**Background**

Machine builders and deburring cells need a powered spindle that turns carbide burrs for deburring, light milling and grinding. They already have oiled compressed air and want no electric drive among chips and coolant. We are asked for a straight pneumatic milling and grinding spindle that is clamped in a machine, fixture or robot holder and started by the machine's own air valve. We expect to sell 1,000 a year.

**Goals**

- At least 400 W at the tool with 6 bar at the inlet, using no more than 900 l/min of free air.
- Cutting speed of a 16 mm burr between 8 and 12 m/s, from full load to no load, without attention.
- Tool run-out no more than 0.03 mm.
- Tool change in the holder with standard open spanners.
- 800 running hours between overhauls.
- Noise below 85 dB(A) at 1 m.
- Factory cost below 250 euros.

**Constraints**

- Holder: split clamp for a 41 h7 body, with at least 90 mm of straight clamping length.
- Air: hose fitting with G1/4 thread and a 22 mm sealing face, straight in from the rear.
- Tools: ISO 7755 burrs with 8 mm shank, heads up to 16 x 25 mm.
- Load: 100 N sideways at the middle of the burr's head, together with 100 N of thrust. The tool may be stalled.
- Length without the tool no more than 220 mm; mass without the tool no more than 900 g, for small robots.
- Surroundings: metal dust, chips and coolant splash. The main exhaust must leave away from the work.
- Shop and suppliers: we have CNC lathes and mills, grinding, honing and an assembly room. Regular suppliers do castings, forgings, sintered and moulded parts, sheet and laser work, gears, springs, heat treatment and plating, and sell bearings, seals and fasteners.

The designer's answer:

**What the brief comes down to**

A 16 mm burr at 8 to 12 m/s turns at 9,550 to 14,300 rpm. I aim for 10,800 rpm at full load and 12,000 rpm free, and for 400 W. That is 400 / 1,131 rad/s = 0.35 N m. For stall I allow 0.9 N m, an estimate. The side load acts far in front of the body, so it sizes the front bearings.

**Design decisions**

1. **Vane motor, driving directly.** The speed suits a vane motor without gears. A smaller, faster motor with a planetary gear would add gears, bearings and cost to a body only 41 mm thick.

2. **A motor inside the clamp.** A 2 mm housing wall leaves a 37 mm bore. Exhaust must run back outside the cylinder, so the cylinder bore is 28 mm. The rotor is 25.3 mm, set 1.3 mm off the bore's axis, which leaves 14 - 1.3 - 12.65 = 0.05 mm at the sealing line. The chamber is 36 mm long. Its four vanes pass about 6.0 cm³ a turn at inlet pressure: 0.6 MPa x 6.0 cm³ x 180 turns/s = 650 W as a first figure. After losses I estimate 460 W at the tool. At 25 mm length the same share would leave about 320 W, too little.

3. **Keeping the burr's load out of a 0.05 mm gap.** One shaft from burr to motor would save two bearings and a coupling. With 12.5 mm of steel between a nose bearing and the drum, 100 N at the burr would push the drum's front end about 0.013 mm aside, a quarter of the gap. So spindle and rotor are two shafts. A loose acetal sleeve on two hexagon nuts joins them and takes 0.2 mm of offset.

4. **Front bearings.** The burr's middle is 67 mm ahead of the nose bearing, and the tail bearing 33.5 mm behind it. They carry 300 N and 200 N. The nose bearing (17 x 30 x 7) is held both ways and takes thrust. The tail bearing (10 x 22 x 6) floats under a 30 N wave washer. With thrust and preload the nose bearing sees about 400 N: (4,600 / 400)³ = 1,520 million turns, or 2,100 h at 12,000 rpm. Matched angular-contact pairs would be stiffer, but the cost aim rules them out. In bending, the spindle's worst section is the 16.6 mm undercut over the collet thread: 100 x 63.5 / 222 mm³ = 29 MPa. Tripled for the notches, that is 87 MPa against a fatigue limit of about 400 MPa.

5. **Holding the speed without load.** Left alone, a vane motor runs free at about twice its best speed, well beyond 12 m/s. A fixed throttle would also starve it under load. Instead, air enters through a hollow stem on the rotor's tail. Two swinging weights push a sleeve 1.8 mm over two ports 1.6 mm wide. Open, they give 2 x 1.6 x 10 = 32 mm². The spring rate is 3.2 N/mm, so 5.3 mm of compression gives 17 N fitted and 7.1 mm gives 23 N shut. Shims set the speed.

6. **Supply and exhaust in one rear end.** The hose enters on the axis. Exhaust passes outside cylinder and air guide, through a felt ring, and out of twelve 5.5 mm holes around the fitting. Two O-rings, squeezed 23 %, part the two flows. The rear cap seats on the housing, so tightening the hose never loads the motor.

7. **Chips at the nose.** A rubbing seal on the 20 mm spindle would run at 12.6 m/s. Instead, air leaking from the motor goes round the bearings through grooves and holes and blows out of a three-land labyrinth with 0.15 mm of clearance.

8. **Gripping the burr.** A three-slit collet closes in a 20 degree cone, drawn by M14 x 1. Its head takes a 14 mm spanner, the spindle's flats a 17 mm one. The flats end 2 mm ahead of the nose, so both are reached in the holder. Cutting tightens the right-hand thread.

9. **Materials.** The housing is stainless steel 303, which stands coolant and resists clamp marks. It weighs 26 cm³ x 7.9 = 0.21 kg. Aluminium would save 0.14 kg but mark under the clamp, so I save mass in the caps, lock sleeve and air guide instead. Rotor, spindle and governor body are nitriding steel, the cylinder cast iron, the plates bronze, the vanes phenolic laminate.

10. **End clearance.** The drum is 35.92 mm long in a 36 mm chamber. The rear bearing locates the rotor, and the front one slides under a wave washer. The rear spacer is ground to suit each motor, which spares a tight pocket depth in the rear plate.

**Making 1,000 a year**

Bar work with standard cutters needs no moulds or patterns, which serves the cost aim.

- Housing: turned from tube; clamping diameter ground, then both seats from it. Needs thread reliefs and wheel run-outs.
- Caps, lock sleeve, air guide: turned, milled or drilled, anodised. Fits that must agree are cut in one chucking.
- Spindle, rotor: turned, milled or sawn, nitrided, ground. Need centres and undercuts; rotor slots must clear the journals.
- Collet: turned, slit, spring-tempered, ground. Needs a thin neck.
- Cylinder: turned from cast bar, bored off centre, ground, honed. Needs a through bore.
- Plates: turned, milled, drilled, lapped. The air ports must be reached from the running face.
- Vanes: milled from laminate sheet to one thickness.
- Coupling: turned and broached, with a through hexagon. Nuts: turned and milled.
- Governor body and sleeve: turned, milled, hardened or nitrided, ground. Weights: laser cut, reamed, ground flat.
- Spacers, spring seat and seal bush: turned; spacers then ground, the bush's flats milled. Spring: coiled. Felt: cut on a steel-rule die.
- Bought: bearings, circlips, wave washers, shim, pins, O-rings, filter disc, burr.

**Assembly**

1. Press pins and the rear motor bearing into the plates, and fit the rear plate's O-ring. Lay wave washer and front bearing in the front plate.
2. Build the governor and set its speed on a test spindle.
3. Put front spacer, front plate and coupling nut on the rotor, then cylinder and vanes.
4. Grind the rear spacer to suit. Add it, the rear plate and the governor. Check free turning.
5. Fit the nose bearing and circlip on the spindle and lock them in the nose cap. Add washer, tail bearing, nut and coupling, and screw the cap into the housing.
6. Slide the motor in from behind, its front pin in line with the keyway, turning the spindle until the coupling engages. Tighten the air guide.
7. Add seal bush and O-ring, then the rear cap with felt and filter. Fit collet and burr.

**Check against the brief**

- Power 400 W: to be tested; estimate 460 W.
- Air 900 l/min: to be tested; estimate 730 l/min.
- Cutting speed 8 to 12 m/s: 9.0 to 10.1 m/s at the intended speeds; to be tested.
- Run-out 0.03 mm: not shown. Normal-class inner rings may run out 0.010 mm each, at worst 3 x 0.010 + 2 x 0.010 = 0.05 mm at the burr. Class P5 bearings, or a cone ground in the fitted bearings, must be specified, then tested.
- Spanner change in the holder: met, 14 and 17 mm.
- 800 h: bearings pass by calculation: nose 2,100 h; tail (2,700 / 200)³, 3,400 h; motor, with 6 bar across the whole drum, 0.6 x 25.3 x 36 / 2 = 273 N each, taken as 320 N to allow for vanes and end thrust, and (3,300 / 320)³, 1,500 h. Vane life to be tested.
- Noise 85 dB(A): to be tested.
- Cost 250 euros: not costed. Bar stock, standard bearings and the fitted spacer serve it.
- Body 41 h7, 90 mm straight: met, 109.6 mm between chamfers.
- G1/4 with 22 mm face: met; the outlets start at 22.5 mm.
- 8 mm shank: met, collet bore 7.98 mm, sprung open by the shank.
- 100 N side load and thrust: met by calculation at the spindle and its bearings; the collet's grip is to be tested.
- Length 220 mm: met, 194.5 mm.
- Mass 900 g: to be tested; estimate about 810 g.
- Exhaust away from the work: met for the main flow.
- Dust, chips and coolant: to be tested; the nose is blown clear only while the air is on. The buyer must be asked whether coolant splashes with it off; if so, a separate purge is needed, which isn't in the model yet.
- Stalling: to be tested; 0.9 N m is an estimate.

Trade-offs I accept, one with a point still open:

- The nose purge carries a little oil to the tool.
- Governor friction may delay shutting to nearly 12,000 rpm and reopening to about 11,100 rpm.
- The thin housing needs a split clamp, never a set screw. Still open: about 7 MPa of clamping closes the motor's 0.015 mm clearance, so a clamping limit must be worked out before release.
- Rear spacers do not interchange.
- New vanes mean taking the motor out.

design.py (build123d, millimetres) builds the pieces and their assembly, and ends with product, the parts list, where each made piece names the folder of its shop programs. Its other words: bodies: what moves as one, the first standing still; joins: how the copies of a body hold; joints: a tree, each at 0 in the pose drawn; after: joints that move first; holds_by: the pair that keeps a setting, or hand, or load; flexible: thin and springy; stops: copies that meet at the end of a range; followers: pushed along until they touch; springs: their two ends; order: each copy with the way it comes from, and how far; show: about six seconds of the product at work; stands: false if it is held, hung or bolted down; mounted: what a wall, door or bench holds; comes_out: pulls right out; part_of: the larger machine; yearly: how many are made in a year; spec: the ratings, loads, sizes and flows of such a product. Part 1 of 2:

FILE: design.py
"""Pneumatic milling and grinding spindle with a governed vane motor: 6 bar, 400 W, 12,000 rpm."""
from math import asin, cos, degrees, hypot, radians, sin, sqrt, tan

from build123d import *

# In each piece z runs rearward along the axis. Outlines are (diameter, z[, chamfer]),
# grooves (root diameter, from, to), threads (diameter, pitch, from, to).

# Fits, on the diameter
SLIP = 0.03
PILOT = 0.015  # what centres a bearing, the motor or the collet
PRESS = 0.004  # k5 journals; a shoulder backs each ring
SEAT = 0.008  # H6 for the outer rings that slide in
PLAY = 0.1
DRILL_POINT = radians(118 / 2)
CENTRE_D = 2.5  # 60 degree centres for grinding
CENTRE_L = CENTRE_D / 2 / tan(radians(30))
BYPASSES, BYPASS_DEPTH = 3, 0.8  # grooves along a bearing's seat lead leaking air past it

# Bought parts
NOSE_BEARING = (17, 30, 7, 21.2)  # ISO 15, 6903: bore, outside, width, inner ring
TAIL_BEARING = (10, 22, 6, 13.8)  # 6900
MOTOR_BEARING = (8, 22, 7, 12.5)  # 608
BALL_SHARE = 0.55  # of a bearing's section
WAVE_OD, WAVE_ID, WAVE_T, WAVE_H = 21.6, 17.8, 0.3, 1.2  # 2.06 high when free
CLIP_T, CLIP_SLOT = 1, 1.1  # DIN 471
SPINDLE_CLIP = (16.2, 2.3, 3.8, 3.4, 3.3, 1.7)  # 17 x 1: groove, back, lug, lug width, gap, hole
GOVERNOR_CLIP = (9.6, 1.8, 3.3, 3, 2.4, 1.5)  # 10 x 1
SHIM_D, SHIM_BORE, SHIM_T = 18, 12, 0.5  # DIN 988, packed up to 1 thick: 0.1 more is 80 rpm more
PIVOT_D, PIVOT_L, PIVOT_SEAT, PIVOT_HOLE = 1.5, 10, 1.48, 1.55  # ISO 8734, its seat, the hole that turns on it
PIN_D, PIN_L, PIN_WALL = 2, 10, 0.4  # ISO 8752
CORD, GLAND_DEPTH, GLAND_W = 1.5, 1.15, 2  # O-rings squeezed 23 %
FILTER_D, FILTER_T = 11.5, 1  # passes through the air port
BURR_D, BURR_L, SHANK_D, BURR_OVERALL = 16, 25, 8, 70  # ISO 7755-2, with end teeth
BURR_X, BURR_NECK_D, BURR_FLUTES, BURR_CROSS_CUTS = -95, 11.5, 28, 18

# Housing
BODY_D, HOUSING_L = 41, 110  # clamping diameter, h7
MOTOR_D, STOP_D, STOP_Z, STOP_W = 37, 31, 42.5, 2
KEYWAY_W, KEYWAY_R = 2.5, 17.8  # in the stop, for the motor's front pin
CAP_M, CAP_PITCH, CAP_SPIGOT = 38, 0.75, 9
HOUSING_THREADS = [(CAP_M, CAP_PITCH, 0, 9.5), (CAP_M, CAP_PITCH, HOUSING_L - 16.5, HOUSING_L)]
HOUSING_RELIEFS = [(CAP_M + 0.2, z, z + 2) for z in (HOUSING_THREADS[0][3], HOUSING_THREADS[1][2] - 2)]
STOP_UNDERCUTS = [(MOTOR_D + 0.3, z, z + 1) for z in (STOP_Z - STOP_W - 1, STOP_Z)]  # run-outs for the wheel
HOUSING_OUT = [(BODY_D, 0, 0.2), (BODY_D, HOUSING_L, 0.2)]
HOUSING_IN = [(CAP_M, 0, 0.2), (CAP_M, HOUSING_RELIEFS[0][2]), (MOTOR_D, HOUSING_RELIEFS[0][2] + 1),
              (MOTOR_D, STOP_Z - STOP_W), (STOP_D, STOP_Z - STOP_W), (STOP_D, STOP_Z), (MOTOR_D, STOP_Z),
              (MOTOR_D, HOUSING_RELIEFS[1][1] - 1), (CAP_M, HOUSING_RELIEFS[1][1]), (CAP_M, HOUSING_L, 0.2)]

# Nose cap, from the housing's front face
NOSE_L, NOSE_BAND, NOSE_TIP_D, NOSE_FILLET, NOSE_BLEND, NOSE_BORE = 27.5, 12, 28.5, 1.5, 6, 22.5
SEAT_Z, NOSE_PILOT_L, LOCK_BORE = -19, 17, 33
LABYRINTH_D, LABYRINTH_Z = 20.3, -25.5  # 0.15 round the spindle
LABYRINTH_GROOVES = [(NOSE_BORE, LABYRINTH_Z + z, LABYRINTH_Z + z + 1) for z in (1, 3)]
PURGE_D, PURGE_Z = 26.5, -20.5  # from this room the motor's leakage blows out through the labyrinth
NOSE_BYPASS = (NOSE_BEARING[1], 10, PURGE_Z, -10.5)  # seat, cutter, from, to
LOCK_M, LOCK_PITCH = 32, 1
NOSE_THREAD, NOSE_RELIEF = (CAP_M, CAP_PITCH, 2, CAP_SPIGOT), (36.8, 0, 2)
NOSE_LOCK_THREAD, NOSE_LOCK_RELIEF = (LOCK_M, LOCK_PITCH, -9, -1), (32.3, -11, -9)
NOSE_OUT = [(NOSE_TIP_D, -NOSE_L), (BODY_D, -NOSE_BAND), (BODY_D, 0, 0.2), (CAP_M, 0), (CAP_M, CAP_SPIGOT - 0.5),
            (MOTOR_D - PILOT, CAP_SPIGOT), (MOTOR_D - PILOT, NOSE_PILOT_L, 0.5)]
NOSE_IN = [(NOSE_BORE, -NOSE_L, 0.3), (NOSE_BORE, LABYRINTH_Z), (LABYRINTH_D, LABYRINTH_Z), (LABYRINTH_D, PURGE_Z),
           (PURGE_D, PURGE_Z), (PURGE_D, SEAT_Z),
           (NOSE_BEARING[1] + SEAT, SEAT_Z), (NOSE_BEARING[1] + SEAT, NOSE_LOCK_RELIEF[1], 0.2), (LOCK_M, NOSE_LOCK_RELIEF[1]),
           (LOCK_M, NOSE_LOCK_THREAD[3]), (LOCK_BORE, NOSE_LOCK_THREAD[3]), (LOCK_BORE, NOSE_PILOT_L, 0.4)]

# Collet, from the spindle's face
COLLET_AF, COLLET_HEAD, COLLAR_D, COLLAR_L = 14, 11.5, 17, 1.5
SLITS, SLIT_W = 3, 0.8
SLIT_SAW, SLIT_ROOT, SLIT_END = 20, 3.5, 9
COLLET_M, COLLET_PITCH, COLLET_BACK_BORE = 14, 1, 10.2
CONE_ANGLE, CONE_L = 10, 8
CONE_END_D = COLLAR_D - 2 * CONE_L * tan(radians(CONE_ANGLE))
COLLET_NECK, COLLET_RELIEF = (12, CONE_L, 15.5), (12.6, 18.5, 20)  # the pilot lies between them
COLLET_PILOT_D, COLLET_THREAD = CONE_END_D - PILOT, (COLLET_M, COLLET_PITCH, COLLET_RELIEF[2], 26.5)
COLLET_OUT = [(COLLET_AF - 0.4, -COLLET_HEAD), (COLLAR_D, 1 - COLLET_HEAD), (COLLAR_D, 0), (CONE_END_D, CONE_L),
              (COLLET_PILOT_D, CONE_L + 1), (COLLET_PILOT_D, COLLET_RELIEF[1]), (COLLET_M, COLLET_RELIEF[2]),
              (COLLET_M, COLLET_THREAD[3], 0.7)]
GRIP_D = SHANK_D - 0.02  # the jaws spring lightly on the shank before the cone shuts them
COLLET_IN = [(GRIP_D, -COLLET_HEAD, 0.4), (GRIP_D, CONE_L - 1), (COLLET_BACK_BORE, CONE_L - 1),
             (COLLET_BACK_BORE, COLLET_THREAD[3])]

# Coupling and its nuts
NUT_M, NUT_PITCH, NUT_L, NUT_FLANGE, NUT_GAP = 8, 1, 7, 2, 1
NUT_D, NUT_HUB_D, HUB_L = 16, 12, 1  # the hub bears on the inner ring only
HEX_AF, HEX_CORNERS, COUPLING_D, COUPLING_L = 12, 13.4, 19, 10.5
NUT_AF, LEAD_IN = HEX_AF - 2 * PLAY, 1  # the play takes up the offset of the two shafts
RELIEF_W, JOURNAL_SHORT = 1.5, 0.3  # each stud's relief starts just inside its bearing
NUT_THREAD = (NUT_M, NUT_PITCH, 0, NUT_L)
NUT_OUT = [(NUT_HUB_D, 0), (NUT_HUB_D, HUB_L), (NUT_D, HUB_L, 0.3), (NUT_D, NUT_FLANGE), (HEX_CORNERS, NUT_FLANGE),
           (HEX_CORNERS, NUT_L, 0.5)]
NUT_IN = [(NUT_M, 0), (NUT_M, NUT_L)]
COUPLING_OUT = [(COUPLING_D, 0, 0.3), (COUPLING_D, COUPLING_L, 0.3)]
COUPLING_IN = [(HEX_AF + 0.2, 0, LEAD_IN), (HEX_AF + 0.2, COUPLING_L, LEAD_IN)]  # the broach's pilot

# Spindle, from its face
SPINDLE_X, SPINDLE_D, FLATS_AF, FLATS_Z, FLATS_L = -47, 20, 17, 8, 9.5
SHOULDER_Z = SEAT_Z - SPINDLE_X
CLIP_Z = SHOULDER_Z + NOSE_BEARING[2]
TAIL_Z, WAIST_D = 62, 12.5
TAIL_END = TAIL_Z + TAIL_BEARING[2] - JOURNAL_SHORT
SPINDLE_L = TAIL_Z + TAIL_BEARING[2] + NUT_L
SPINDLE_THREAD = (NUT_M, NUT_PITCH, TAIL_END + RELIEF_W, SPINDLE_L)
SOCKET_THREAD, SOCKET_DEPTH = (COLLET_M, COLLET_PITCH, 19.5, 30.5), 32
SPINDLE_GROOVES = [(16.6, SHOULDER_Z, SHOULDER_Z + 1.2), (SPINDLE_CLIP[0], CLIP_Z, CLIP_Z + CLIP_SLOT),
                   (9.6, TAIL_Z, TAIL_Z + 1), (6.6, TAIL_END, TAIL_END + RELIEF_W)]
SPINDLE_OUT = [(SPINDLE_D, 0, 0.7), (SPINDLE_D, SHOULDER_Z), (NOSE_BEARING[0] + PRESS, SHOULDER_Z),
               (NOSE_BEARING[0] + PRESS, CLIP_Z + 2.5), (WAIST_D, CLIP_Z + 5), (WAIST_D, TAIL_Z),
               (TAIL_BEARING[0] + PRESS, TAIL_Z), (TAIL_BEARING[0] + PRESS, TAIL_END, 0.2), (NUT_M, TAIL_END),
               (NUT_M, SPINDLE_L, 0.7)]
SPINDLE_IN = [(COLLAR_D, 0), (CONE_END_D, CONE_L), (CONE_END_D, SOCKET_THREAD[2]), (COLLET_M, SOCKET_THREAD[2]),
              (COLLET_M, SOCKET_THREAD[3]), (COLLET_M - COLLET_PITCH, SOCKET_THREAD[3]),
              (COLLET_M - COLLET_PITCH, SOCKET_DEPTH), (0, SOCKET_DEPTH), (0, SPINDLE_L - CENTRE_L), (CENTRE_D, SPINDLE_L)]

# Lock sleeve: clamps the nose bearing and carries the tail bearing
LOCK_X = SEAT_Z + NOSE_BEARING[2]
LOCK_L = TAIL_Z - CLIP_Z + TAIL_BEARING[2]
LOCK_FLOOR = TAIL_Z - CLIP_Z - WAVE_H
LOCK_THREAD, LOCK_RELIEF = (LOCK_M, LOCK_PITCH, 3.5, 11), (30.4, 11, 13)
SPANNER_HOLE, SPANNER_R, SPANNER_DEPTH = 3, 13.5, 11  # they open into the hollow
VENT_D, VENT_Z = 2, 1.9  # purge air leaves the hollow here
LOCK_NOSE_D, LOCK_HOLLOW, LOCK_WEB_D, LOCK_WEB_Z = 29.6, 27.4, 17.5, LOCK_FLOOR - 2
LOCK_OUT = [(LOCK_NOSE_D, 0), (LOCK_NOSE_D, LOCK_THREAD[2]), (LOCK_M, LOCK_THREAD[2], 0.7), (LOCK_M, LOCK_RELIEF[2]),
            (LOCK_BORE - PILOT, LOCK_RELIEF[2] + 1), (LOCK_BORE - PILOT, LOCK_L, 0.4)]
LOCK_IN = [(LOCK_HOLLOW, 0), (LOCK_HOLLOW, LOCK_WEB_Z), (LOCK_WEB_D, LOCK_WEB_Z), (LOCK_WEB_D, LOCK_FLOOR),
           (TAIL_BEARING[1] + SEAT, LOCK_FLOOR), (TAIL_BEARING[1] + SEAT, LOCK_L, 0.3)]

# Rotor, from the cylinder's front face. The rear bearing locates it. The front one slides, and its wave washer
# draws the rotor forward, as the air does; at 6 bar both end gaps are 0.04.
ROTOR_D, CYLINDER_BORE, CYLINDER_L, OFFSET = 25.3, 28, 36, 1.3  # sealing gap 0.05
FRONT_GAP, REAR_GAP, WEB, WEB_HOLE = 0.05, 0.03, 3, 11
VANES, SLOT_W, SLOT_ROOT = 4, 2.5, 4.5  # two thirds of a vane stay in its slot
VANE_T, VANE_H, VANE_L, VANE_TIP, VANE_CORNER = SLOT_W - PLAY, 8, CYLINDER_L - 0.15, 1.5, 2.5
JOURNAL_D, PLATE_L, DRUM_END = MOTOR_BEARING[0] + PRESS, WEB + MOTOR_BEARING[2], CYLINDER_L - REAR_GAP
JOURNAL_FRONT, JOURNAL_REAR = JOURNAL_SHORT - PLATE_L, CYLINDER_L + PLATE_L + 2
ROTOR_FRONT, ROTOR_REAR = -PLATE_L - NUT_L, JOURNAL_REAR + 8.5
GOVERNOR_M, GOVERNOR_PITCH = 6, 0.75  # left-hand, so that starting tightens it
ROTOR_THREADS = [(NUT_M, NUT_PITCH, ROTOR_FRONT, JOURNAL_FRONT - RELIEF_W),
                 (GOVERNOR_M, GOVERNOR_PITCH, JOURNAL_REAR + RELIEF_W, ROTOR_REAR)]
ROTOR_RELIEFS = [(6.6, JOURNAL_FRONT - RELIEF_W, JOURNAL_FRONT), (4.9, JOURNAL_REAR, JOURNAL_REAR + RELIEF_W)]
ROTOR_UNDERCUTS = [(7.7, FRONT_GAP - 1.2, FRONT_GAP), (7.7, DRUM_END, DRUM_END + 1.2)]
ROTOR_OUT = [(NUT_M, ROTOR_FRONT, 0.7), (NUT_M, JOURNAL_FRONT - 1), (JOURNAL_D, JOURNAL_FRONT),
             (JOURNAL_D, FRONT_GAP), (ROTOR_D, FRONT_GAP), (ROTOR_D, DRUM_END), (JOURNAL_D, DRUM_END),
             (JOURNAL_D, JOURNAL_REAR, 0.3), (GOVERNOR_M, JOURNAL_REAR), (GOVERNOR_M, ROTOR_REAR, 0.5)]
ROTOR_IN = [(CENTRE_D, ROTOR_FRONT), (0, ROTOR_FRONT + CENTRE_L), (0, ROTOR_REAR - CENTRE_L), (CENTRE_D, ROTOR_REAR)]
SPACER_BORE, SPACER_L = 8.02, WEB + REAR_GAP  # the rear one is ground to suit its plate and preloaded bearing
SPACER_OUT = [(WEB_HOLE - PLAY, 0), (WEB_HOLE - PLAY, SPACER_L)]
SPACER_IN = [(SPACER_BORE, 0), (SPACER_BORE, SPACER_L)]

# Cylinder and plates. Angles count from the sealing line; the rotor runs toward the negative ones.
FLANGE_D, FLANGE_L, CYLINDER_WAIST = MOTOR_D - PILOT, 3.5, 33.4
INLET_FROM, INLET_TO = -30, -82
INLET_PORT = (13, INLET_FROM, INLET_TO, 2.5)  # arc slots: radius, from, to, width
INLET_POCKET = (13.7, INLET_FROM, INLET_TO, 4)
KIDNEY = (7.3, INLET_FROM, -160, 2)  # feeds air under the vanes over their whole way out
KIDNEY_FEED = [(INLET_PORT[0], -65), (KIDNEY[0], INLET_FROM)]  # aslant, so that no vane drops in
RECESSES, RECESS = 3, (20.8, 40, -40, 8)  # exhaust ways past the flanges
POCKET_DEPTH, KIDNEY_DEPTH, FEED_DEPTH = 12, 1.5, 2.5
EXHAUST_HOLES = [(4.5, angle, z) for angle, row in ((-230, (10, 18, 26)), (-260, (14, 22)), (-290, (10, 18, 26)))
                 for z in row] + [(3, -320, 18)]  # diameter, angle, z; the last is the vent
FRONT_PIN_R, REAR_PIN_R = 16.2, 14.7  # unlike, so that the cylinder fits one way round only
PIN_SEAT, PIN_CLEAR = 2.8, 2.4  # a pin's shorter seat, and the hole that its free end slips into
PLATE_PIN_HOLE, FRONT_PIN_HOLE = (PIN_D, PIN_SEAT + 0.5), (PIN_CLEAR, PIN_SEAT + 0.5)  # diameter, depth
REAR_PIN_HOLE = (PIN_CLEAR, PIN_L - PIN_SEAT + 0.5)
CYLINDER_OUT = [(FLANGE_D, 0, 0.3), (FLANGE_D, CYLINDER_L, 0.3)]
CYLINDER_GROOVE = (CYLINDER_WAIST, 4.5, CYLINDER_L - 3)
PLATE_HUB_D, LEDGE_D, LEDGE = 25.5, 18.5, 0.5  # the ledge seats the rear bearing's outer ring
FRONT_PLATE_OUT = [(PLATE_HUB_D, -PLATE_L, 0.3), (PLATE_HUB_D, -FLANGE_L), (FLANGE_D, -FLANGE_L, 0.3), (FLANGE_D, 0, 0.3)]
FRONT_PLATE_IN = [(MOTOR_BEARING[1] + SEAT, -PLATE_L, 0.3), (MOTOR_BEARING[1] + SEAT, WAVE_H - WEB),
                  (WEB_HOLE, WAVE_H - WEB), (WEB_HOLE, 0)]
FRONT_BYPASS, REAR_BYPASS = (MOTOR_BEARING[1], 4, -PLATE_L, 1 - WEB), (MOTOR_BEARING[1], 4, WEB - LEDGE, PLATE_L)
SKIRT_BORE, PLATE_SPIGOT_Z = 32.4, 8
REAR_PLATE_GLAND = (SKIRT_BORE - 2 * GLAND_DEPTH, 5, 5 + GLAND_W)
REAR_PLATE_OUT = [(FLANGE_D, 0, 0.3), (FLANGE_D, FLANGE_L, 0.3), (SKIRT_BORE - PLAY, FLANGE_L),
                  (SKIRT_BORE - PLAY, PLATE_SPIGOT_Z, 0.4), (PLATE_HUB_D, PLATE_SPIGOT_Z), (PLATE_HUB_D, PLATE_L, 0.3)]
REAR_PLATE_IN = [(WEB_HOLE, 0), (WEB_HOLE, WEB - LEDGE), (LEDGE_D, WEB - LEDGE), (LEDGE_D, WEB),
                 (MOTOR_BEARING[1] - PRESS, WEB), (MOTOR_BEARING[1] - PRESS, PLATE_L, 0.3)]

# Governor, from the rear plate's back. The weights lift the sleeve at 10,800 rpm and have shut the ports at 11,500.
YOKE_D, YOKE_AF, YOKE_Z, YOKE_END = 27, 11, 2.5, 6.5  # its flats take a spanner
FORK_W, FORK_ROOT, PIVOT_R, PIVOT_Z = 2.5, 5.1, 10.8, (YOKE_Z + YOKE_END) / 2
STEM_D, STEM_BORE, STEM_L, TRAVEL = 10, 8, 26.7, 1.8
WEIGHT_T, WEIGHT_FILLET, TOE_R, TOE = FORK_W - PLAY, 1.6, 0.8, (-4.2, -2.3)  # outward and rearward of the pivot
WEIGHT_NECK = [(-1.6, 2.5), (-1.6, TOE[1] + TOE_R)]
WEIGHT_OUTLINE = [(TOE[0], TOE[1] - TOE_R), (-1, TOE[1] - TOE_R), (1.7, -1), (1.7, 3.4), (-1.3, 10.5), (-3.2, 10.5),
                  (-3.2, 4.5), *WEIGHT_NECK, (TOE[0], TOE[1] + TOE_R)]
SWING = degrees(asin((TOE[1] + TRAVEL) / hypot(*TOE)) - asin(TOE[1] / hypot(*TOE)))
SPRING_WIRE, SPRING_D, SPRING_COILS, SPRING_FREE, SPRING_FITTED = 1.1, 14.4, 2, 14.8, 9.5
SPRING_Z, TONGUE_Z = YOKE_END + 1, PIVOT_Z + TOE[1] + TOE_R
SHIM_Z = SPRING_Z + SPRING_FITTED
SHUT_Z, STEM_CLIP_Z = SHIM_Z - 1.5, SHIM_Z + SHIM_T + 1  # the spring seat's two faces
PORT_W, PORT_WEB, PORT_Z = 1.6, 2.5, SHUT_Z - TRAVEL / 2  # two saw cuts
VALVE_D, VALVE_FLANGE_D, TONGUE_W, TONGUE_BORE = SHIM_BORE - PLAY, 15, FORK_W - 2 * PLAY, 10.8
GOVERNOR_HUB_D, GOVERNOR_THREAD = 10.5, (GOVERNOR_M, GOVERNOR_PITCH, 2.5, 10.5)
STEM_GROOVE = (GOVERNOR_CLIP[0], STEM_CLIP_Z + CLIP_T - CLIP_SLOT, STEM_CLIP_Z + CLIP_T)
STEM_UNDERCUT = (STEM_GROOVE[0], YOKE_END, YOKE_END + CLIP_SLOT)
GOVERNOR_OUT = [(GOVERNOR_HUB_D, 0), (GOVERNOR_HUB_D, YOKE_Z), (YOKE_D, YOKE_Z), (YOKE_D, YOKE_END),
                (STEM_D - SLIP, YOKE_END), (STEM_D - SLIP, STEM_L, 0.4)]
GOVERNOR_IN = [(SPACER_BORE, 0), (SPACER_BORE, GOVERNOR_THREAD[2]), (GOVERNOR_M, GOVERNOR_THREAD[2]),
               (GOVERNOR_M, GOVERNOR_THREAD[3]), (STEM_BORE, GOVERNOR_THREAD[3]), (STEM_BORE, STEM_L)]
VALVE_OUT = [(VALVE_FLANGE_D, TONGUE_Z), (VALVE_FLANGE_D, SPRING_Z), (VALVE_D, SPRING_Z), (VALVE_D, SHUT_Z - TRAVEL, 0.5)]
VALVE_IN = [(TONGUE_BORE, TONGUE_Z), (TONGUE_BORE, YOKE_END), (STEM_D, YOKE_END + 0.4), (STEM_D, SHUT_Z - TRAVEL)]
SPRING_SEAT_OUT = [(VALVE_D, SHUT_Z, 0.5), (VALVE_D, SHIM_Z + SHIM_T), (VALVE_FLANGE_D, SHIM_Z + SHIM_T), (VALVE_FLANGE_D, STEM_CLIP_Z)]
SPRING_SEAT_IN = [(STEM_D, SHUT_Z), (STEM_D, STEM_CLIP_Z)]

# Stations along the product, from the housing's front face
TAIL_X = SPINDLE_X + TAIL_Z
NUT_X = TAIL_X + TAIL_BEARING[2]
MOTOR_X = STOP_Z + FLANGE_L
SPACER_X = MOTOR_X + FRONT_GAP - SPACER_L
FRONT_BEARING_X = SPACER_X - MOTOR_BEARING[2]
VANE_X = MOTOR_X + CYLINDER_L / 2
REAR_PLATE_X = MOTOR_X + CYLINDER_L
GOVERNOR_X = REAR_PLATE_X + PLATE_L

# Rear cap, from its shoulder, which seats on the housing
REAR_CAP_L = 26
AIR_PORT, PORT_CORE = (13.16, 1.337, REAR_CAP_L - 13, REAR_CAP_L), 11.7  # ISO 228 G1/4
CAP_BORE, BOSS_D, BOSS_Z, GUIDE_SOCKET, SOCKET_FLOOR = 34, 22, 4, 18, 9.5
THROAT_D, FILTER_Z = 10, SOCKET_FLOOR + 1  # the air presses the filter on this ledge
MUFFLER_D, MUFFLER_BORE, MUFFLER_Z, MUFFLER_T = 35, 21, 5.5, 5  # squeezed into its bed
OUTLETS, OUTLET_D, OUTLET_R = 12, 5.5, 14
REAR_CAP_THREAD, REAR_CAP_RELIEF = (CAP_M, CAP_PITCH, -CAP_SPIGOT, -2), (NOSE_RELIEF[0], -2, 0)
REAR_CAP_OUT = [(CAP_M, -CAP_SPIGOT, 0.6), (CAP_M, 0), (BODY_D, 0, 0.2), (BODY_D, REAR_CAP_L, 0.5)]
REAR_CAP_IN = [(CAP_BORE, -CAP_SPIGOT), (CAP_BORE, BOSS_Z), (GUIDE_SOCKET + 0.8, BOSS_Z), (GUIDE_SOCKET, BOSS_Z + 0.8),
               (GUIDE_SOCKET, SOCKET_FLOOR), (THROAT_D, SOCKET_FLOOR), (THROAT_D, FILTER_Z), (FILTER_D - PLAY, FILTER_Z),
               (FILTER_D - PLAY, FILTER_Z + FILTER_T), (PORT_CORE, FILTER_Z + FILTER_T + 0.3), (PORT_CORE, AIR_PORT[2]),
               (AIR_PORT[0], AIR_PORT[2]), (AIR_PORT[0], REAR_CAP_L, 0.2)]

# Air guide, from the rear plate's back. It screws into the housing and is the motor's lock ring.
GUIDE_FACE, SKIRT_Z = PLATE_SPIGOT_Z - PLATE_L, FLANGE_L + 0.4 - PLATE_L
GUIDE_SHOULDER, GUIDE_END = HOUSING_L + BOSS_Z - 0.5 - GOVERNOR_X, HOUSING_L + SOCKET_FLOOR - 0.3 - GOVERNOR_X
SKIRT_D, BELL_D, BELL_BORE, BELL_Z = 34.4, 31, 28.6, 16
NECK_D, NECK_BORE, NECK_Z = 24, 22.5, GUIDE_SHOULDER - 1.3
GUIDE_THREAD, GUIDE_RELIEF = (CAP_M, CAP_PITCH, 2, 7), (BELL_D, -0.5, 2)
GUIDE_RECESS = (19.6, 18, -18, 8)  # exhaust ways through the thread, and the grip of a peg spanner
BUSH_D, BUSH_POCKET, STEM_HOLE = 13, 13.5, 10.8  # the stem centres the seal bush and the air seats it
BUSH_L, BUSH_FLANGE_D, BUSH_FLANGE_L, BUSH_AF = GUIDE_END - GUIDE_SHOULDER, 17, 1, 13.2
BUSH_SLOT_W, BUSH_SLOT_DEPTH = BUSH_AF + BUSH_POCKET - BUSH_D, BUSH_FLANGE_L + 0.2  # keeps the bush from turning
BUSH_OUT = [(BUSH_D, 0, 0.3), (BUSH_D, BUSH_L - BUSH_FLANGE_L), (BUSH_FLANGE_D, BUSH_L - BUSH_FLANGE_L), (BUSH_FLANGE_D, BUSH_L)]
BUSH_IN = [(STEM_D, 0), (STEM_D, BUSH_L)]
GUIDE_GLAND = (GUIDE_SOCKET - 2 * GLAND_DEPTH, GUIDE_END - 2 - GLAND_W, GUIDE_END - 2)
GUIDE_OUT = [(SKIRT_D, SKIRT_Z, 0.3), (SKIRT_D, GUIDE_THREAD[2]), (CAP_M, GUIDE_THREAD[2], 0.5), (CAP_M, GUIDE_THREAD[3], 0.5),
             (BELL_D, GUIDE_THREAD[3]), (BELL_D, BELL_Z + 0.7), (NECK_D, GUIDE_SHOULDER),
             (GUIDE_SOCKET - 2 * PLAY, GUIDE_SHOULDER), (GUIDE_SOCKET - 2 * PLAY, GUIDE_END, 0.4)]
GUIDE_IN = [(SKIRT_BORE + 0.8, SKIRT_Z), (SKIRT_BORE, SKIRT_Z + 1), (SKIRT_BORE, GUIDE_FACE), (BELL_BORE, GUIDE_FACE),
            (BELL_BORE, BELL_Z), (NECK_BORE, NECK_Z), (STEM_HOLE, NECK_Z, 0.3),
            (STEM_HOLE, GUIDE_SHOULDER), (BUSH_POCKET, GUIDE_SHOULDER), (BUSH_POCKET, GUIDE_END)]

# Angles about the axis
ROTOR_POSE, COLLET_POSE = 45, 30
VANE_ANGLES = [ROTOR_POSE + k * 360 / VANES for k in range(VANES)]
WEIGHT_ANGLES = [0, 180]


def polar(radius, angle):
    return radius * cos(radians(angle)), radius * sin(radians(angle))


def chamfered(outline):
    """The (radius, z) corners of an outline, with its chamfers cut."""
    corners, points = [Vector(d / 2, z) for d, z, *_ in outline], []
    for i, (corner, (_, _, *size)) in enumerate(zip(corners, outline)):
        sides = corners[i - 1], corners[(i + 1) % len(corners)]
        points += [corner + (side - corner).normalized() * size[0] for side in sides] if size else [corner]
    return [(p.X, p.Y) for p in points]


def section(outside, inside=None):
    """Half section of a turned piece, ready to revolve."""
    inside = inside or [(0, outside[0][1]), (0, outside[-1][1])]
    with BuildSketch(Plane.XZ) as half:
        Polygon(*chamfered(outside + inside[::-1]), align=None)
    return half.sketch


def groove(root, start, end, open_to=BODY_D + 1):
    revolve(section([(root, start), (root, end)], [(open_to, start), (open_to, end)]), mode=Mode.SUBTRACT)


def drill(plane, d, depth):
    """A blind hole along the plane's normal, with its 118 degree point."""
    revolve(plane * section([(d, 0), (d, depth)], [(0, 0), (0, depth + d / 2 / tan(DRILL_POINT))]),
            Axis(plane.origin, plane.z_dir), mode=Mode.SUBTRACT)


def inward(radius, angle, z):
    return Plane((*polar(radius, angle), z), z_dir=(*polar(-1, angle), 0))


def arc_slot(radius, start, end, width):
    with BuildSketch() as slot:
        SlotArc(Edge.make_three_point_arc(*(polar(radius, a) for a in (start, (start + end) / 2, end))), width)
    return slot.sketch


def recesses(slot, start, length):
    for k in range(RECESSES):
        extrude(Pos(Z=start) * Rot(Z=k * 360 / RECESSES) * arc_slot(*slot), length, (0, 0, 1), mode=Mode.SUBTRACT)


def bypasses(seat, cutter, start, end):
    with Locations((0, 0, (start + end) / 2)), PolarLocations((seat - cutter) / 2 + BYPASS_DEPTH, BYPASSES):
        Cylinder(cutter / 2, end - start, mode=Mode.SUBTRACT)


def notches(count, root, width, start, length, angle=0):
    """Straight cuts that open outward from the radius root."""
    with Locations((0, 0, start)), PolarLocations(root, count, angle):
        Box(BODY_D, width, length, align=(Align.MIN, Align.CENTER, Align.MIN), mode=Mode.SUBTRACT)


def flats(across, start, length, angle=90):
    notches(2, across / 2, BODY_D, start, length, angle)


def make_housing():
    with BuildPart() as housing:
        revolve(section(HOUSING_OUT, HOUSING_IN))
        for relief in HOUSING_RELIEFS + STOP_UNDERCUTS:
            groove(*relief, open_to=0)
        Box(KEYWAY_R, KEYWAY_W, HOUSING_L, align=(Align.MIN, Align.CENTER, Align.MIN), mode=Mode.SUBTRACT)
    return housing.part


def make_nose_cap():
    with BuildPart() as cap:
        revolve(section(NOSE_OUT, NOSE_IN))
        fillet(cap.faces().sort_by(Axis.Z)[0].outer_wire().edges(), NOSE_FILLET)
        fillet(cap.edges().filter_by(GeomType.CIRCLE).filter_by_position(Axis.Z, -NOSE_BAND - PLAY, PLAY - NOSE_BAND), NOSE_BLEND)
        groove(*NOSE_RELIEF)
        for each in NOSE_LOCK_RELIEF, *LABYRINTH_GROOVES:
            groove(*each, open_to=0)
        bypasses(*NOSE_BYPASS)
    return cap.part


def make_rear_cap():
    with BuildPart() as cap:
        revolve(section(REAR_CAP_OUT, REAR_CAP_IN))
        groove(*REAR_CAP_RELIEF)
        groove(BOSS_D, BOSS_Z, MUFFLER_Z + MUFFLER_T, open_to=CAP_BORE)  # the muffler's bed
        with PolarLocations(OUTLET_R, OUTLETS):
            Hole(OUTLET_D / 2)  # exhaust; a pin spanner fits here too
    return cap.part


def make_spindle():
    with BuildPart() as spindle:
        revolve(section(SPINDLE_OUT, SPINDLE_IN))
        for each in SPINDLE_GROOVES:
            groove(*each)
        flats(FLATS_AF, FLATS_Z, FLATS_L, angle=0)
    return spindle.part


def spanner_hexagon(across, start, length):
    with BuildSketch(Plane.XY.offset(start)) as waste:
        Circle(across)
        RegularPolygon(across / 2, 6, major_radius=False, rotation=30, mode=Mode.SUBTRACT)
    extrude(waste.sketch, length, mode=Mode.SUBTRACT)


def make_collet():
    with BuildPart() as collet:
        revolve(section(COLLET_OUT, COLLET_IN))
        groove(*COLLET_NECK)  # the jaws spring here
        groove(*COLLET_RELIEF)
        spanner_hexagon(COLLET_AF, -COLLET_HEAD, COLLET_HEAD - COLLAR_L)
        saw_r = SLIT_ROOT + SLIT_SAW / 2
        for k in range(SLITS):
            with BuildSketch(Plane.XZ.rotated((0, 0, k * 360 / SLITS))):
                SlotCenterPoint((saw_r, -COLLET_HEAD), (saw_r, SLIT_END), SLIT_SAW)
            extrude(amount=SLIT_W / 2, both=True, mode=Mode.SUBTRACT)
    return collet.part


def make_lock_sleeve():
    with BuildPart() as sleeve:
        revolve(section(LOCK_OUT, LOCK_IN))
        groove(*LOCK_RELIEF)
        for x in (-SPANNER_R, SPANNER_R):
            drill(Plane((x, 0, LOCK_L), z_dir=(0, 0, -1)), SPANNER_HOLE, SPANNER_DEPTH)
        for k in range(BYPASSES):
            drill(inward(LOCK_NOSE_D / 2, k * 360 / BYPASSES, VENT_Z), VENT_D, LOCK_NOSE_D - LOCK_HOLLOW)
    return sleeve.part


def make_coupling_nut():
    with BuildPart() as nut:
        revolve(section(NUT_OUT, NUT_IN))
        spanner_hexagon(NUT_AF, NUT_FLANGE, NUT_L)
    return nut.part


def make_coupling():
    with BuildPart() as coupling:
        revolve(section(COUPLING_OUT, COUPLING_IN))
        with BuildSketch():
            RegularPolygon(HEX_AF / 2, 6, major_radius=False)
        extrude(amount=COUPLING_L, mode=Mode.SUBTRACT)
    return coupling.part


def make_rotor():
    with BuildPart() as rotor:
        revolve(section(ROTOR_OUT, ROTOR_IN))
        for each in ROTOR_RELIEFS + ROTOR_UNDERCUTS:
            groove(*each)
        notches(VANES, SLOT_ROOT, SLOT_W, 0, CYLINDER_L)
    return rotor.part


def make_vane():
    """The tip's centre is the origin, and x points outward."""
    with BuildPart() as vane:
        with BuildSketch():
            Circle(VANE_TIP)
            Rectangle(VANE_H - VANE_TIP, 2 * VANE_TIP, align=(Align.MAX, Align.CENTER))
            Rectangle(2 * VANE_H, VANE_T, mode=Mode.INTERSECT)
        extrude(amount=VANE_L / 2, both=True)
        chamfer(vane.edges().filter_by(Axis.Y).group_by(Axis.X)[0], VANE_CORNER)  # lets starting air under it
    return vane.part


def make_rotor_spacer():
    with BuildPart() as spacer:
        revolve(section(SPACER_OUT, SPACER_IN))
    return spacer.part


def make_cylinder():
    with BuildPart() as cylinder:
        revolve(section(CYLINDER_OUT))
        groove(*CYLINDER_GROOVE)  # gathers the exhaust
        with Locations((-OFFSET, 0)):
            Hole(CYLINDER_BORE / 2)
        extrude(Pos(Z=CYLINDER_L) * arc_slot(*INLET_POCKET), POCKET_DEPTH, (0, 0, -1), mode=Mode.SUBTRACT)
        recesses(RECESS, CYLINDER_GROOVE[2], FLANGE_L)
        for d, angle, z in EXHAUST_HOLES:
            drill(inward(MOTOR_D / 2, angle, z), d, MOTOR_D / 4)
        drill(Plane((FRONT_PIN_R, 0, 0)), *FRONT_PIN_HOLE)
        drill(Plane((REAR_PIN_R, 0, CYLINDER_L), z_dir=(0, 0, -1)), *REAR_PIN_HOLE)
    return cylinder.part


def make_front_plate():
    with BuildPart() as plate:
        revolve(section(FRONT_PLATE_OUT, FRONT_PLATE_IN))
        bypasses(*FRONT_BYPASS)
        with Locations((FRONT_PIN_R, 0)):
            Hole(PIN_D / 2)
    return plate.part


def make_rear_plate():
    with BuildPart() as plate:
        revolve(section(REAR_PLATE_OUT, REAR_PLATE_IN))
        groove(*REAR_PLATE_GLAND)
        recesses(RECESS, 0, FLANGE_L)
        bypasses(*REAR_BYPASS)
        for slot, depth in ((INLET_PORT, PLATE_L), (INLET_POCKET, FEED_DEPTH), (KIDNEY, KIDNEY_DEPTH)):
            extrude(arc_slot(*slot), depth, (0, 0, 1), mode=Mode.SUBTRACT)
        with BuildSketch():  # joins the kidney to the port
            SlotArc(Edge.make_line(*(polar(*end) for end in KIDNEY_FEED)), KIDNEY[3])
        extrude(amount=KIDNEY_DEPTH, dir=(0, 0, 1), mode=Mode.SUBTRACT)
        drill(Plane((REAR_PIN_R, 0, 0)), *PLATE_PIN_HOLE)
    return plate.part


def make_governor_body():
    with BuildPart() as body:
        revolve(section(GOVERNOR_OUT, GOVERNOR_IN))
        groove(*STEM_GROOVE)
        groove(*STEM_UNDERCUT)
        flats(YOKE_AF, 0, YOKE_END)
        notches(2, FORK_ROOT, FORK_W, 0, YOKE_END)
        flats(PORT_WEB, PORT_Z - PORT_W / 2, PORT_W)
        with Locations(*[Plane((x, 0, PIVOT_Z), z_dir=(0, 1, 0)) for x in (-PIVOT_R, PIVOT_R)]):
            Hole(PIVOT_SEAT / 2)
    return body.part


def make_governor_weight():
    """The pivot is the origin, and x points outward."""
    with BuildPart() as weight:
        with BuildSketch(Plane.XZ) as outline:
            Polygon(*WEIGHT_OUTLINE, align=None)
            fillet([outline.vertices().sort_by_distance(corner)[0] for corner in WEIGHT_NECK], WEIGHT_FILLET)
            with Locations(TOE):
                Circle(TOE_R)
            Circle(PIVOT_HOLE / 2, mode=Mode.SUBTRACT)
        extrude(amount=WEIGHT_T / 2, both=True)
    return weight.part


def make_governor_sleeve():
    with BuildPart() as sleeve:
        revolve(section(VALVE_OUT, VALVE_IN))
        flats(TONGUE_W, TONGUE_Z, YOKE_END - TONGUE_Z)  # leaves two tongues, which the weights' toes push
    return sleeve.part


def make_spring_seat():
    with BuildPart() as seat:
        revolve(section(SPRING_SEAT_OUT, SPRING_SEAT_IN))
    return seat.part


def make_air_guide():
    with BuildPart() as guide:
        revolve(section(GUIDE_OUT, GUIDE_IN))
        groove(*GUIDE_GLAND)
        groove(*GUIDE_RELIEF)
        recesses(GUIDE_RECESS, 0, BELL_Z)
        with Locations((0, 0, GUIDE_END)):
            Box(BODY_D, BUSH_SLOT_W, 2 * BUSH_SLOT_DEPTH, mode=Mode.SUBTRACT)  # takes the seal bush's flats
    return guide.part


def make_seal_bush():
    with BuildPart() as bush:
        revolve(section(BUSH_OUT, BUSH_IN))
        flats(BUSH_AF, 0, BUSH_L)
    return bush.part


def ring(outside, bore, length, edge=0):
    with BuildPart() as tube:
        revolve(section([(outside, 0), (outside, length)], [(bore, 0), (bore, length)]))
        if edge:
            chamfer(tube.edges().filter_by(GeomType.CIRCLE).group_by(SortBy.RADIUS)[-1], edge)
    return tube.part


def make_governor_spring():
    return ring(SPRING_D, SPRING_D - 2 * SPRING_WIRE, SPRING_FITTED)


def make_muffler():
    return ring(MUFFLER_D, MUFFLER_BORE, MUFFLER_T)


def ball_row(bore, outside, width, play, mode):
    with Locations((0, 0, width / 2)):
        Torus((outside + bore) / 4, BALL_SHARE * (outside - bore) / 4 + play, mode=mode)


def make_inner_ring(bore, outside, width, race):
    with BuildPart() as inner:
        add(ring(race, bore, width))
        ball_row(bore, outside, width, PLAY, Mode.SUBTRACT)  # raceway
    return inner.part


def make_outer_ring(bore, outside, width, race):
    with BuildPart() as outer:
        add(ring(outside, race + 2 * PLAY, width, 0.3))
        ball_row(bore, outside, width, 0, Mode.ADD)
    return outer.part


def make_o_ring(root):
    with BuildPart() as seal:
        Torus((root + CORD) / 2, CORD / 2)
    return seal.part


def make_circlip(root, back, lug, lug_width, gap, hole):
    across = (gap + lug_width) / 2
    with BuildPart() as clip:
        with BuildSketch():
            with Locations((0, 0.2 * back)):
                Circle(root / 2 + 0.8 * back)
            with Locations((0, -0.3 * root)):
                Rectangle(gap + 2 * lug_width, root, align=(Align.CENTER, Align.MAX))
            Circle(root / 2 + lug, mode=Mode.INTERSECT)
            Circle(root / 2, mode=Mode.SUBTRACT)
            Rectangle(gap, 2 * root, align=(Align.CENTER, Align.MAX), mode=Mode.SUBTRACT)
            with Locations((0, -sqrt((root / 2 + lug - hole) ** 2 - across**2))), GridLocations(2 * across, 0, 2, 1):
                Circle(hole / 2, mode=Mode.SUBTRACT)
        extrude(amount=CLIP_T)
    return clip.part


def make_spring_pin():
    with BuildPart() as pin:
        add(ring(PIN_D, PIN_D - 2 * PIN_WALL, PIN_L, PIN_WALL / 2))
        Box(0.24, PIN_D, PIN_L, align=(Align.CENTER, Align.MAX, Align.MIN), mode=Mode.SUBTRACT)
    return pin.part


def make_wave_washer():
    rise = (WAVE_H - WAVE_T) / 2
    rims = [Edge.make_spline([(*polar(d / 2, a), rise + rise * cos(radians(3 * a))) for a in range(0, 360, 10)], periodic=True)
            for d in (WAVE_ID, WAVE_OD)]
    with BuildPart() as washer:
        extrude(Face.make_surface_from_curves(*rims), WAVE_T, (0, 0, 1))
    return washer.part


def fluted(count, tooth, helix):
    """The burr's head with one set of flutes; tooth lists (depth, share of the pitch)."""
    outline = Wire.make_polygon([polar(BURR_D / 2 - depth, (k + share) * 360 / count) for k in range(count) for depth, share in tooth])
    twist = degrees(2 * BURR_L * tan(radians(helix)) / BURR_D)
    return Solid.extrude_linear_with_rotation(Face(outline), (0, 0, 0), (0, 0, BURR_L), twist)


def make_burr():
    gash = Solid.make_loft([Wire.make_polygon([(r, -0.03 * r, -0.1), (r, -0.03 * r, 0.08 * r), (r, -0.23 * r, -0.1)])
                            for r in (1, BURR_D / 2 + 0.5)], ruled=True)
    with BuildPart() as burr:
        add(fluted(BURR_FLUTES, [(0, 0), (0.85, 0.9)], 25))
        add(fluted(BURR_CROSS_CUTS, [(-0.3, 0.03), (0.55, 0.23), (-0.3, 0.43)], -20), mode=Mode.INTERSECT)
        revolve(section([(14, BURR_L), (BURR_NECK_D, BURR_L + 1.5), (BURR_NECK_D, BURR_L + 3), (SHANK_D, BURR_L + 4.2),
                         (SHANK_D, BURR_OVERALL, 0.5)]))
        with PolarLocations(0, BURR_FLUTES):
            add(gash, mode=Mode.SUBTRACT)  # end teeth
    return burr.part


def vane_reach(angle):
    """From the axis to the centre of a vane's tip, as it lies on the bore."""
    along, across = polar(OFFSET, angle)
    return sqrt((CYLINDER_BORE / 2 - VANE_TIP) ** 2 - across**2) - along


def at(x, angle=0):
    """Lays a piece's z along the spindle's axis, turned about it by angle."""
    return Plane.YZ.location * Pos(0, BODY_D / 2, x) * Rot(Z=angle)


def point(x, radius=0, angle=0):
    return list((at(x, angle) * Pos(radius, 0)).position)

if __name__ == "__main__":
    vane, nut, spacer = make_vane(), make_coupling_nut(), make_rotor_spacer()
    weight, pivot, pin, washer = make_governor_weight(), ring(PIVOT_D, 0, PIVOT_L, 0.15), make_spring_pin(), make_wave_washer()
    inner, outer = make_inner_ring(*MOTOR_BEARING), make_outer_ring(*MOTOR_BEARING)
    assembly = Compound(children=[
        at(0) * make_housing(),  # Housing-1
        at(0) * make_nose_cap(),  # Nose cap-1
        at(HOUSING_L) * make_rear_cap(),  # Rear cap-1
        at(SPINDLE_X) * make_spindle(),  # Spindle-1
        at(SPINDLE_X, COLLET_POSE) * make_collet(),  # Collet-1
        at(BURR_X) * make_burr(),  # Burr-1
        at(SEAT_Z) * make_inner_ring(*NOSE_BEARING),  # Nose bearing inner-1
        at(SEAT_Z) * make_outer_ring(*NOSE_BEARING),  # Nose bearing outer-1
        at(LOCK_X) * make_circlip(*SPINDLE_CLIP),  # Spindle circlip-1
        at(LOCK_X) * make_lock_sleeve(),  # Lock sleeve-1
        *[at(x - WAVE_H) * washer for x in (TAIL_X, MOTOR_X + WAVE_H - WEB)],  # Wave washer
        at(TAIL_X) * make_inner_ring(*TAIL_BEARING),  # Tail bearing inner-1
        at(TAIL_X) * make_outer_ring(*TAIL_BEARING),  # Tail bearing outer-1
        at(NUT_X) * nut,  # Coupling nut-1
        at(FRONT_BEARING_X) * Rot(X=180) * nut,  # Coupling nut-2
        at(NUT_X + NUT_L + (NUT_GAP - COUPLING_L) / 2, 30) * make_coupling(),  # Coupling-1
        at(FRONT_BEARING_X) * inner,  # Front bearing inner-1
        at(FRONT_BEARING_X) * outer,  # Front bearing outer-1
        at(REAR_PLATE_X + WEB) * inner,  # Rear bearing inner-1
        at(REAR_PLATE_X + WEB) * outer,  # Rear bearing outer-1
        at(MOTOR_X) * make_front_plate(),  # Front plate-1
        at(MOTOR_X) * make_cylinder(),  # Cylinder-1
        at(MOTOR_X, ROTOR_POSE) * make_rotor(),  # Rotor-1
        *[at(VANE_X, a) * Pos(vane_reach(a), 0) * vane for a in VANE_ANGLES],  # Vane
        *[at(x) * spacer for x in (SPACER_X, MOTOR_X + DRUM_END)],  # Rotor spacer
        at(MOTOR_X + PIN_SEAT - PIN_L) * Pos(FRONT_PIN_R, 0) * pin,  # Spring pin-1
        at(REAR_PLATE_X + PIN_SEAT - PIN_L) * Pos(REAR_PIN_R, 0) * pin,  # Spring pin-2
        at(REAR_PLATE_X) * make_rear_plate(),  # Rear plate-1
        at(REAR_PLATE_X + REAR_PLATE_GLAND[1] + GLAND_W / 2) * make_o_ring(REAR_PLATE_GLAND[0]),  # Plate O-ring-1
        at(GOVERNOR_X) * make_governor_body(),  # Governor body-1
        *[at(GOVERNOR_X + PIVOT_Z, a) * Pos(PIVOT_R, 0) * weight for a in WEIGHT_ANGLES],  # Governor weight
        *[at(GOVERNOR_X + PIVOT_Z, a) * Pos(PIVOT_R, PIVOT_L / 2) * Rot(X=90) * pivot for a in WEIGHT_ANGLES],  # Pivot pin
        at(GOVERNOR_X) * make_governor_sleeve(),  # Governor sleeve-1
        at(GOVERNOR_X + SPRING_Z) * make_governor_spring(),  # Governor spring-1
        at(GOVERNOR_X + SHIM_Z) * ring(SHIM_D, SHIM_BORE, SHIM_T),  # Setting shim-1
        at(GOVERNOR_X) * make_spring_seat(),  # Spring seat-1
        at(GOVERNOR_X + STEM_CLIP_Z) * make_circlip(*GOVERNOR_CLIP),  # Governor circlip-1
        at(GOVERNOR_X) * make_air_guide(),  # Air guide-1
        at(GOVERNOR_X + GUIDE_GLAND[1] + GLAND_W / 2) * make_o_ring(GUIDE_GLAND[0]),  # Guide O-ring-1
        at(GOVERNOR_X + GUIDE_SHOULDER) * make_seal_bush(),  # Seal bush-1
        at(HOUSING_L + FILTER_Z) * ring(FILTER_D, 0, FILTER_T),  # Filter disc-1
        at(HOUSING_L + MUFFLER_Z) * make_muffler(),  # Muffler-1
    ])


def made(name, material, finish, male=(), female=()):
    threads = [{"male": is_male, "d": d, "pitch": pitch, "from": [0, 0, start], "to": [0, 0, end]}
               for is_male, group in ((True, male), (False, female)) for d, pitch, start, end in group]
    return {name: {"folder": name.lower().replace(" ", "_"), "material": material, "finish": finish, "threads": threads}}


def put(way, travel, *copies):
    return {"put": list(copies), "from": way, "travel": travel}


def rings(bearing):
    return f"{bearing} bearing inner-1", f"{bearing} bearing outer-1"


FRONT, REAR = [-1, 0, 0], [1, 0, 0]
ALUMINIUM, NITRIDING_STEEL, ALLOY_STEEL = "aluminium 6061-T6", "nitriding steel 31CrMoV9", "alloy steel 42CrMo4"

product = {
    "name": "Pneumatic milling and grinding spindle",
    "yearly": 1000,
    "pieces": {
        **made("Housing", "stainless steel 303", "stainless steel", female=HOUSING_THREADS),
        **made("Nose cap", ALUMINIUM, "#404042 anodised", [NOSE_THREAD], [NOSE_LOCK_THREAD]),
        **made("Rear cap", ALUMINIUM, "#404042 anodised", [REAR_CAP_THREAD], [AIR_PORT]),
        **made("Spindle", NITRIDING_STEEL, "bright steel", [SPINDLE_THREAD], [SOCKET_THREAD]),
        **made("Collet", ALLOY_STEEL, "blackened steel", [COLLET_THREAD]),
        **made("Lock sleeve", "aluminium 7075-T6", "anodised aluminium", [LOCK_THREAD]),
        **made("Coupling nut", ALLOY_STEEL, "blackened steel", female=[NUT_THREAD]),
        **made("Coupling", "acetal (POM)", "white plastic"),
        **made("Front plate", "bronze CuSn12", "bronze"),
        **made("Rear plate", "bronze CuSn12", "bronze"),
        **made("Cylinder", "cast iron GJL-300", "cast iron"),
        **made("Rotor", NITRIDING_STEEL, "ground steel", ROTOR_THREADS),
        **made("Vane", "phenolic laminate", "brown plastic"),
        **made("Rotor spacer", ALLOY_STEEL, "ground steel"),
        **made("Governor body", NITRIDING_STEEL, "steel", female=[GOVERNOR_THREAD]),
        **made("Governor sleeve", "bearing steel 100Cr6", "ground steel"),
        **made("Governor weight", ALLOY_STEEL, "steel"),
        **made("Spring seat", ALLOY_STEEL, "blackened steel"),
        **made("Governor spring", "spring steel", "spring steel"),
        **made("Air guide", ALUMINIUM, "anodised aluminium", [GUIDE_THREAD]),
        **made("Seal bush", "bronze CuSn12", "bronze"),
        **made("Muffler", "felt", "grey felt"),
        "Burr": {"bought": "carbide burr ISO 7755-2 16 x 25, shank 8, cross cut, with end teeth", "material": "tungsten carbide", "finish": "steel", "grams": 85},
        **{f"{name} bearing {part}": {"bought": f"deep groove ball bearing {number} sealed, {size[0]} x {size[1]} x {size[2]}",
                                      "material": "bearing steel 100Cr6", "finish": "ground steel", "grams": grams}
           for name, number, size, masses in (("Nose", "6903-2RS", NOSE_BEARING, (6, 12)), ("Tail", "6900-2RS C3", TAIL_BEARING, (3, 7)),
                                              *[(end, "608-2RS C3", MOTOR_BEARING, (4, 8)) for end in ("Front", "Rear")])
           for part, grams in zip(("inner", "outer"), masses)},
        "Spindle circlip": {"bought": "shaft circlip DIN 471 17 x 1, groove 16.2 x 1.1", "material": "spring steel", "finish": "blackened spring steel", "grams": 0.8, "flexible": True},
        "Governor circlip": {"bought": "shaft circlip DIN 471 10 x 1, groove 9.6 x 1.1", "material": "spring steel", "finish": "blackened spring steel", "grams": 0.4, "flexible": True},
        "Wave washer": {"bought": "wave spring washer for bearing 608, 21.6 x 17.8 x 0.3, 30 N", "material": "spring steel", "finish": "bright steel", "grams": 0.3, "flexible": True},
        "Setting shim": {"bought": "shim ring 12 x 18 x 0.5, steel, DIN 988", "material": "steel strip, cold rolled", "finish": "steel", "grams": 0.55},
        "Pivot pin": {"bought": "hardened dowel pin 1.5 m6 x 10, steel, ISO 8734", "material": "hardened steel, 60 HRC", "finish": "ground steel", "grams": 0.14},
        "Spring pin": {"bought": "slotted spring pin ISO 8752 2 x 10, heavy duty, 2.82 kN", "material": "spring steel", "finish": "oiled spring steel", "grams": 0.15, "flexible": True},
        "Plate O-ring": {"bought": "ORING 30x1.5", "material": "rubber NBR"},
        "Guide O-ring": {"bought": "ORING 15.5x1.5", "material": "rubber NBR"},
        "Filter disc": {"bought": "rimmed wire mesh filter disc 11.5 x 1, 100 micron", "material": "stainless steel 304", "finish": "stainless steel", "grams": 0.3},
    },
    "bodies": {
        "frame": [],  # the seal bush in it floats 0.25 each way
        # Rotor and spindle are two shafts, with 0.2 of play in the coupling
        "shaft": ["Rotor-1", "Rotor spacer-1", "Rotor spacer-2", "Coupling nut-1", "Coupling nut-2", "Coupling-1", "Spindle-1",
                  "Spindle circlip-1", "Governor body-1", "Pivot pin-1", "Pivot pin-2", "Governor spring-1", "Setting shim-1",
                  "Spring seat-1", "Governor circlip-1", "Nose bearing inner-1", "Tail bearing inner-1",
                  "Front bearing inner-1", "Rear bearing inner-1"],
        "collet": ["Collet-1"],
        "burr": ["Burr-1"],
        "sleeve": ["Governor sleeve-1"],
        **{f"vane {n}": [f"Vane-{n}"] for n in range(1, VANES + 1)},
        **{f"weight {n}": [f"Governor weight-{n}"] for n in (1, 2)},
    },
    "joins": [
        ["Nose bearing inner-1", "Spindle-1", "press"], ["Tail bearing inner-1", "Spindle-1", "press"],
        ["Front bearing inner-1", "Rotor-1", "press"], ["Rear bearing inner-1", "Rotor-1", "press"],
        ["Rear bearing outer-1", "Rear plate-1", "press"], ["Filter disc-1", "Rear cap-1", "press"],
        ["Spring pin-1", "Front plate-1", "press"], ["Spring pin-2", "Rear plate-1", "press"],
        ["Pivot pin-1", "Governor body-1", "press"], ["Pivot pin-2", "Governor body-1", "press"],
        ["Nose cap-1", "Housing-1", "glue"], ["Rear cap-1", "Housing-1", "glue"], ["Lock sleeve-1", "Nose cap-1", "glue"],
        ["Coupling nut-1", "Spindle-1", "glue"], ["Coupling nut-2", "Rotor-1", "glue"], ["Governor body-1", "Rotor-1", "glue"],
    ],
    "joints": [
        {"name": "run", "type": "hinge", "on": "frame", "moves": "shaft", "at": point(MOTOR_X), "axis": FRONT},
        # The collet leaves its thread after seven turns; the rest of its range is a straight pull
        {"name": "release", "type": "screw", "on": "shaft", "moves": "collet", "at": point(SPINDLE_X), "axis": FRONT,
         "pitch": COLLET_PITCH, "range": [0, 360 * COLLET_THREAD[3] / COLLET_PITCH], "comes_out": True},
        {"name": "tool change", "type": "slide", "on": "collet", "moves": "burr", "at": point(SPINDLE_X), "axis": FRONT,
         "range": [0, 35], "after": {"release": 360}, "comes_out": True, "holds_by": ["Collet-1", "Burr-1"]},
        {"name": "governor", "type": "slide", "on": "shaft", "moves": "sleeve", "at": point(GOVERNOR_X + SPRING_Z), "axis": REAR,
         "range": [0, TRAVEL]},
        *[{"name": f"vane {n}", "type": "slide", "on": "shaft", "moves": f"vane {n}", "at": point(VANE_X, vane_reach(a), a),
           "axis": [0, *polar(1, a)], "range": [vane_reach(0) - vane_reach(a), vane_reach(180) - vane_reach(a)]}
          for n, a in enumerate(VANE_ANGLES, 1)],
        *[{"name": f"weight {n}", "type": "hinge", "on": "shaft", "moves": f"weight {n}", "at": point(GOVERNOR_X + PIVOT_Z, PIVOT_R, a),
           "axis": [0, *polar(1, a + 90)], "range": [0, SWING]} for n, a in enumerate(WEIGHT_ANGLES, 1)],
    ],
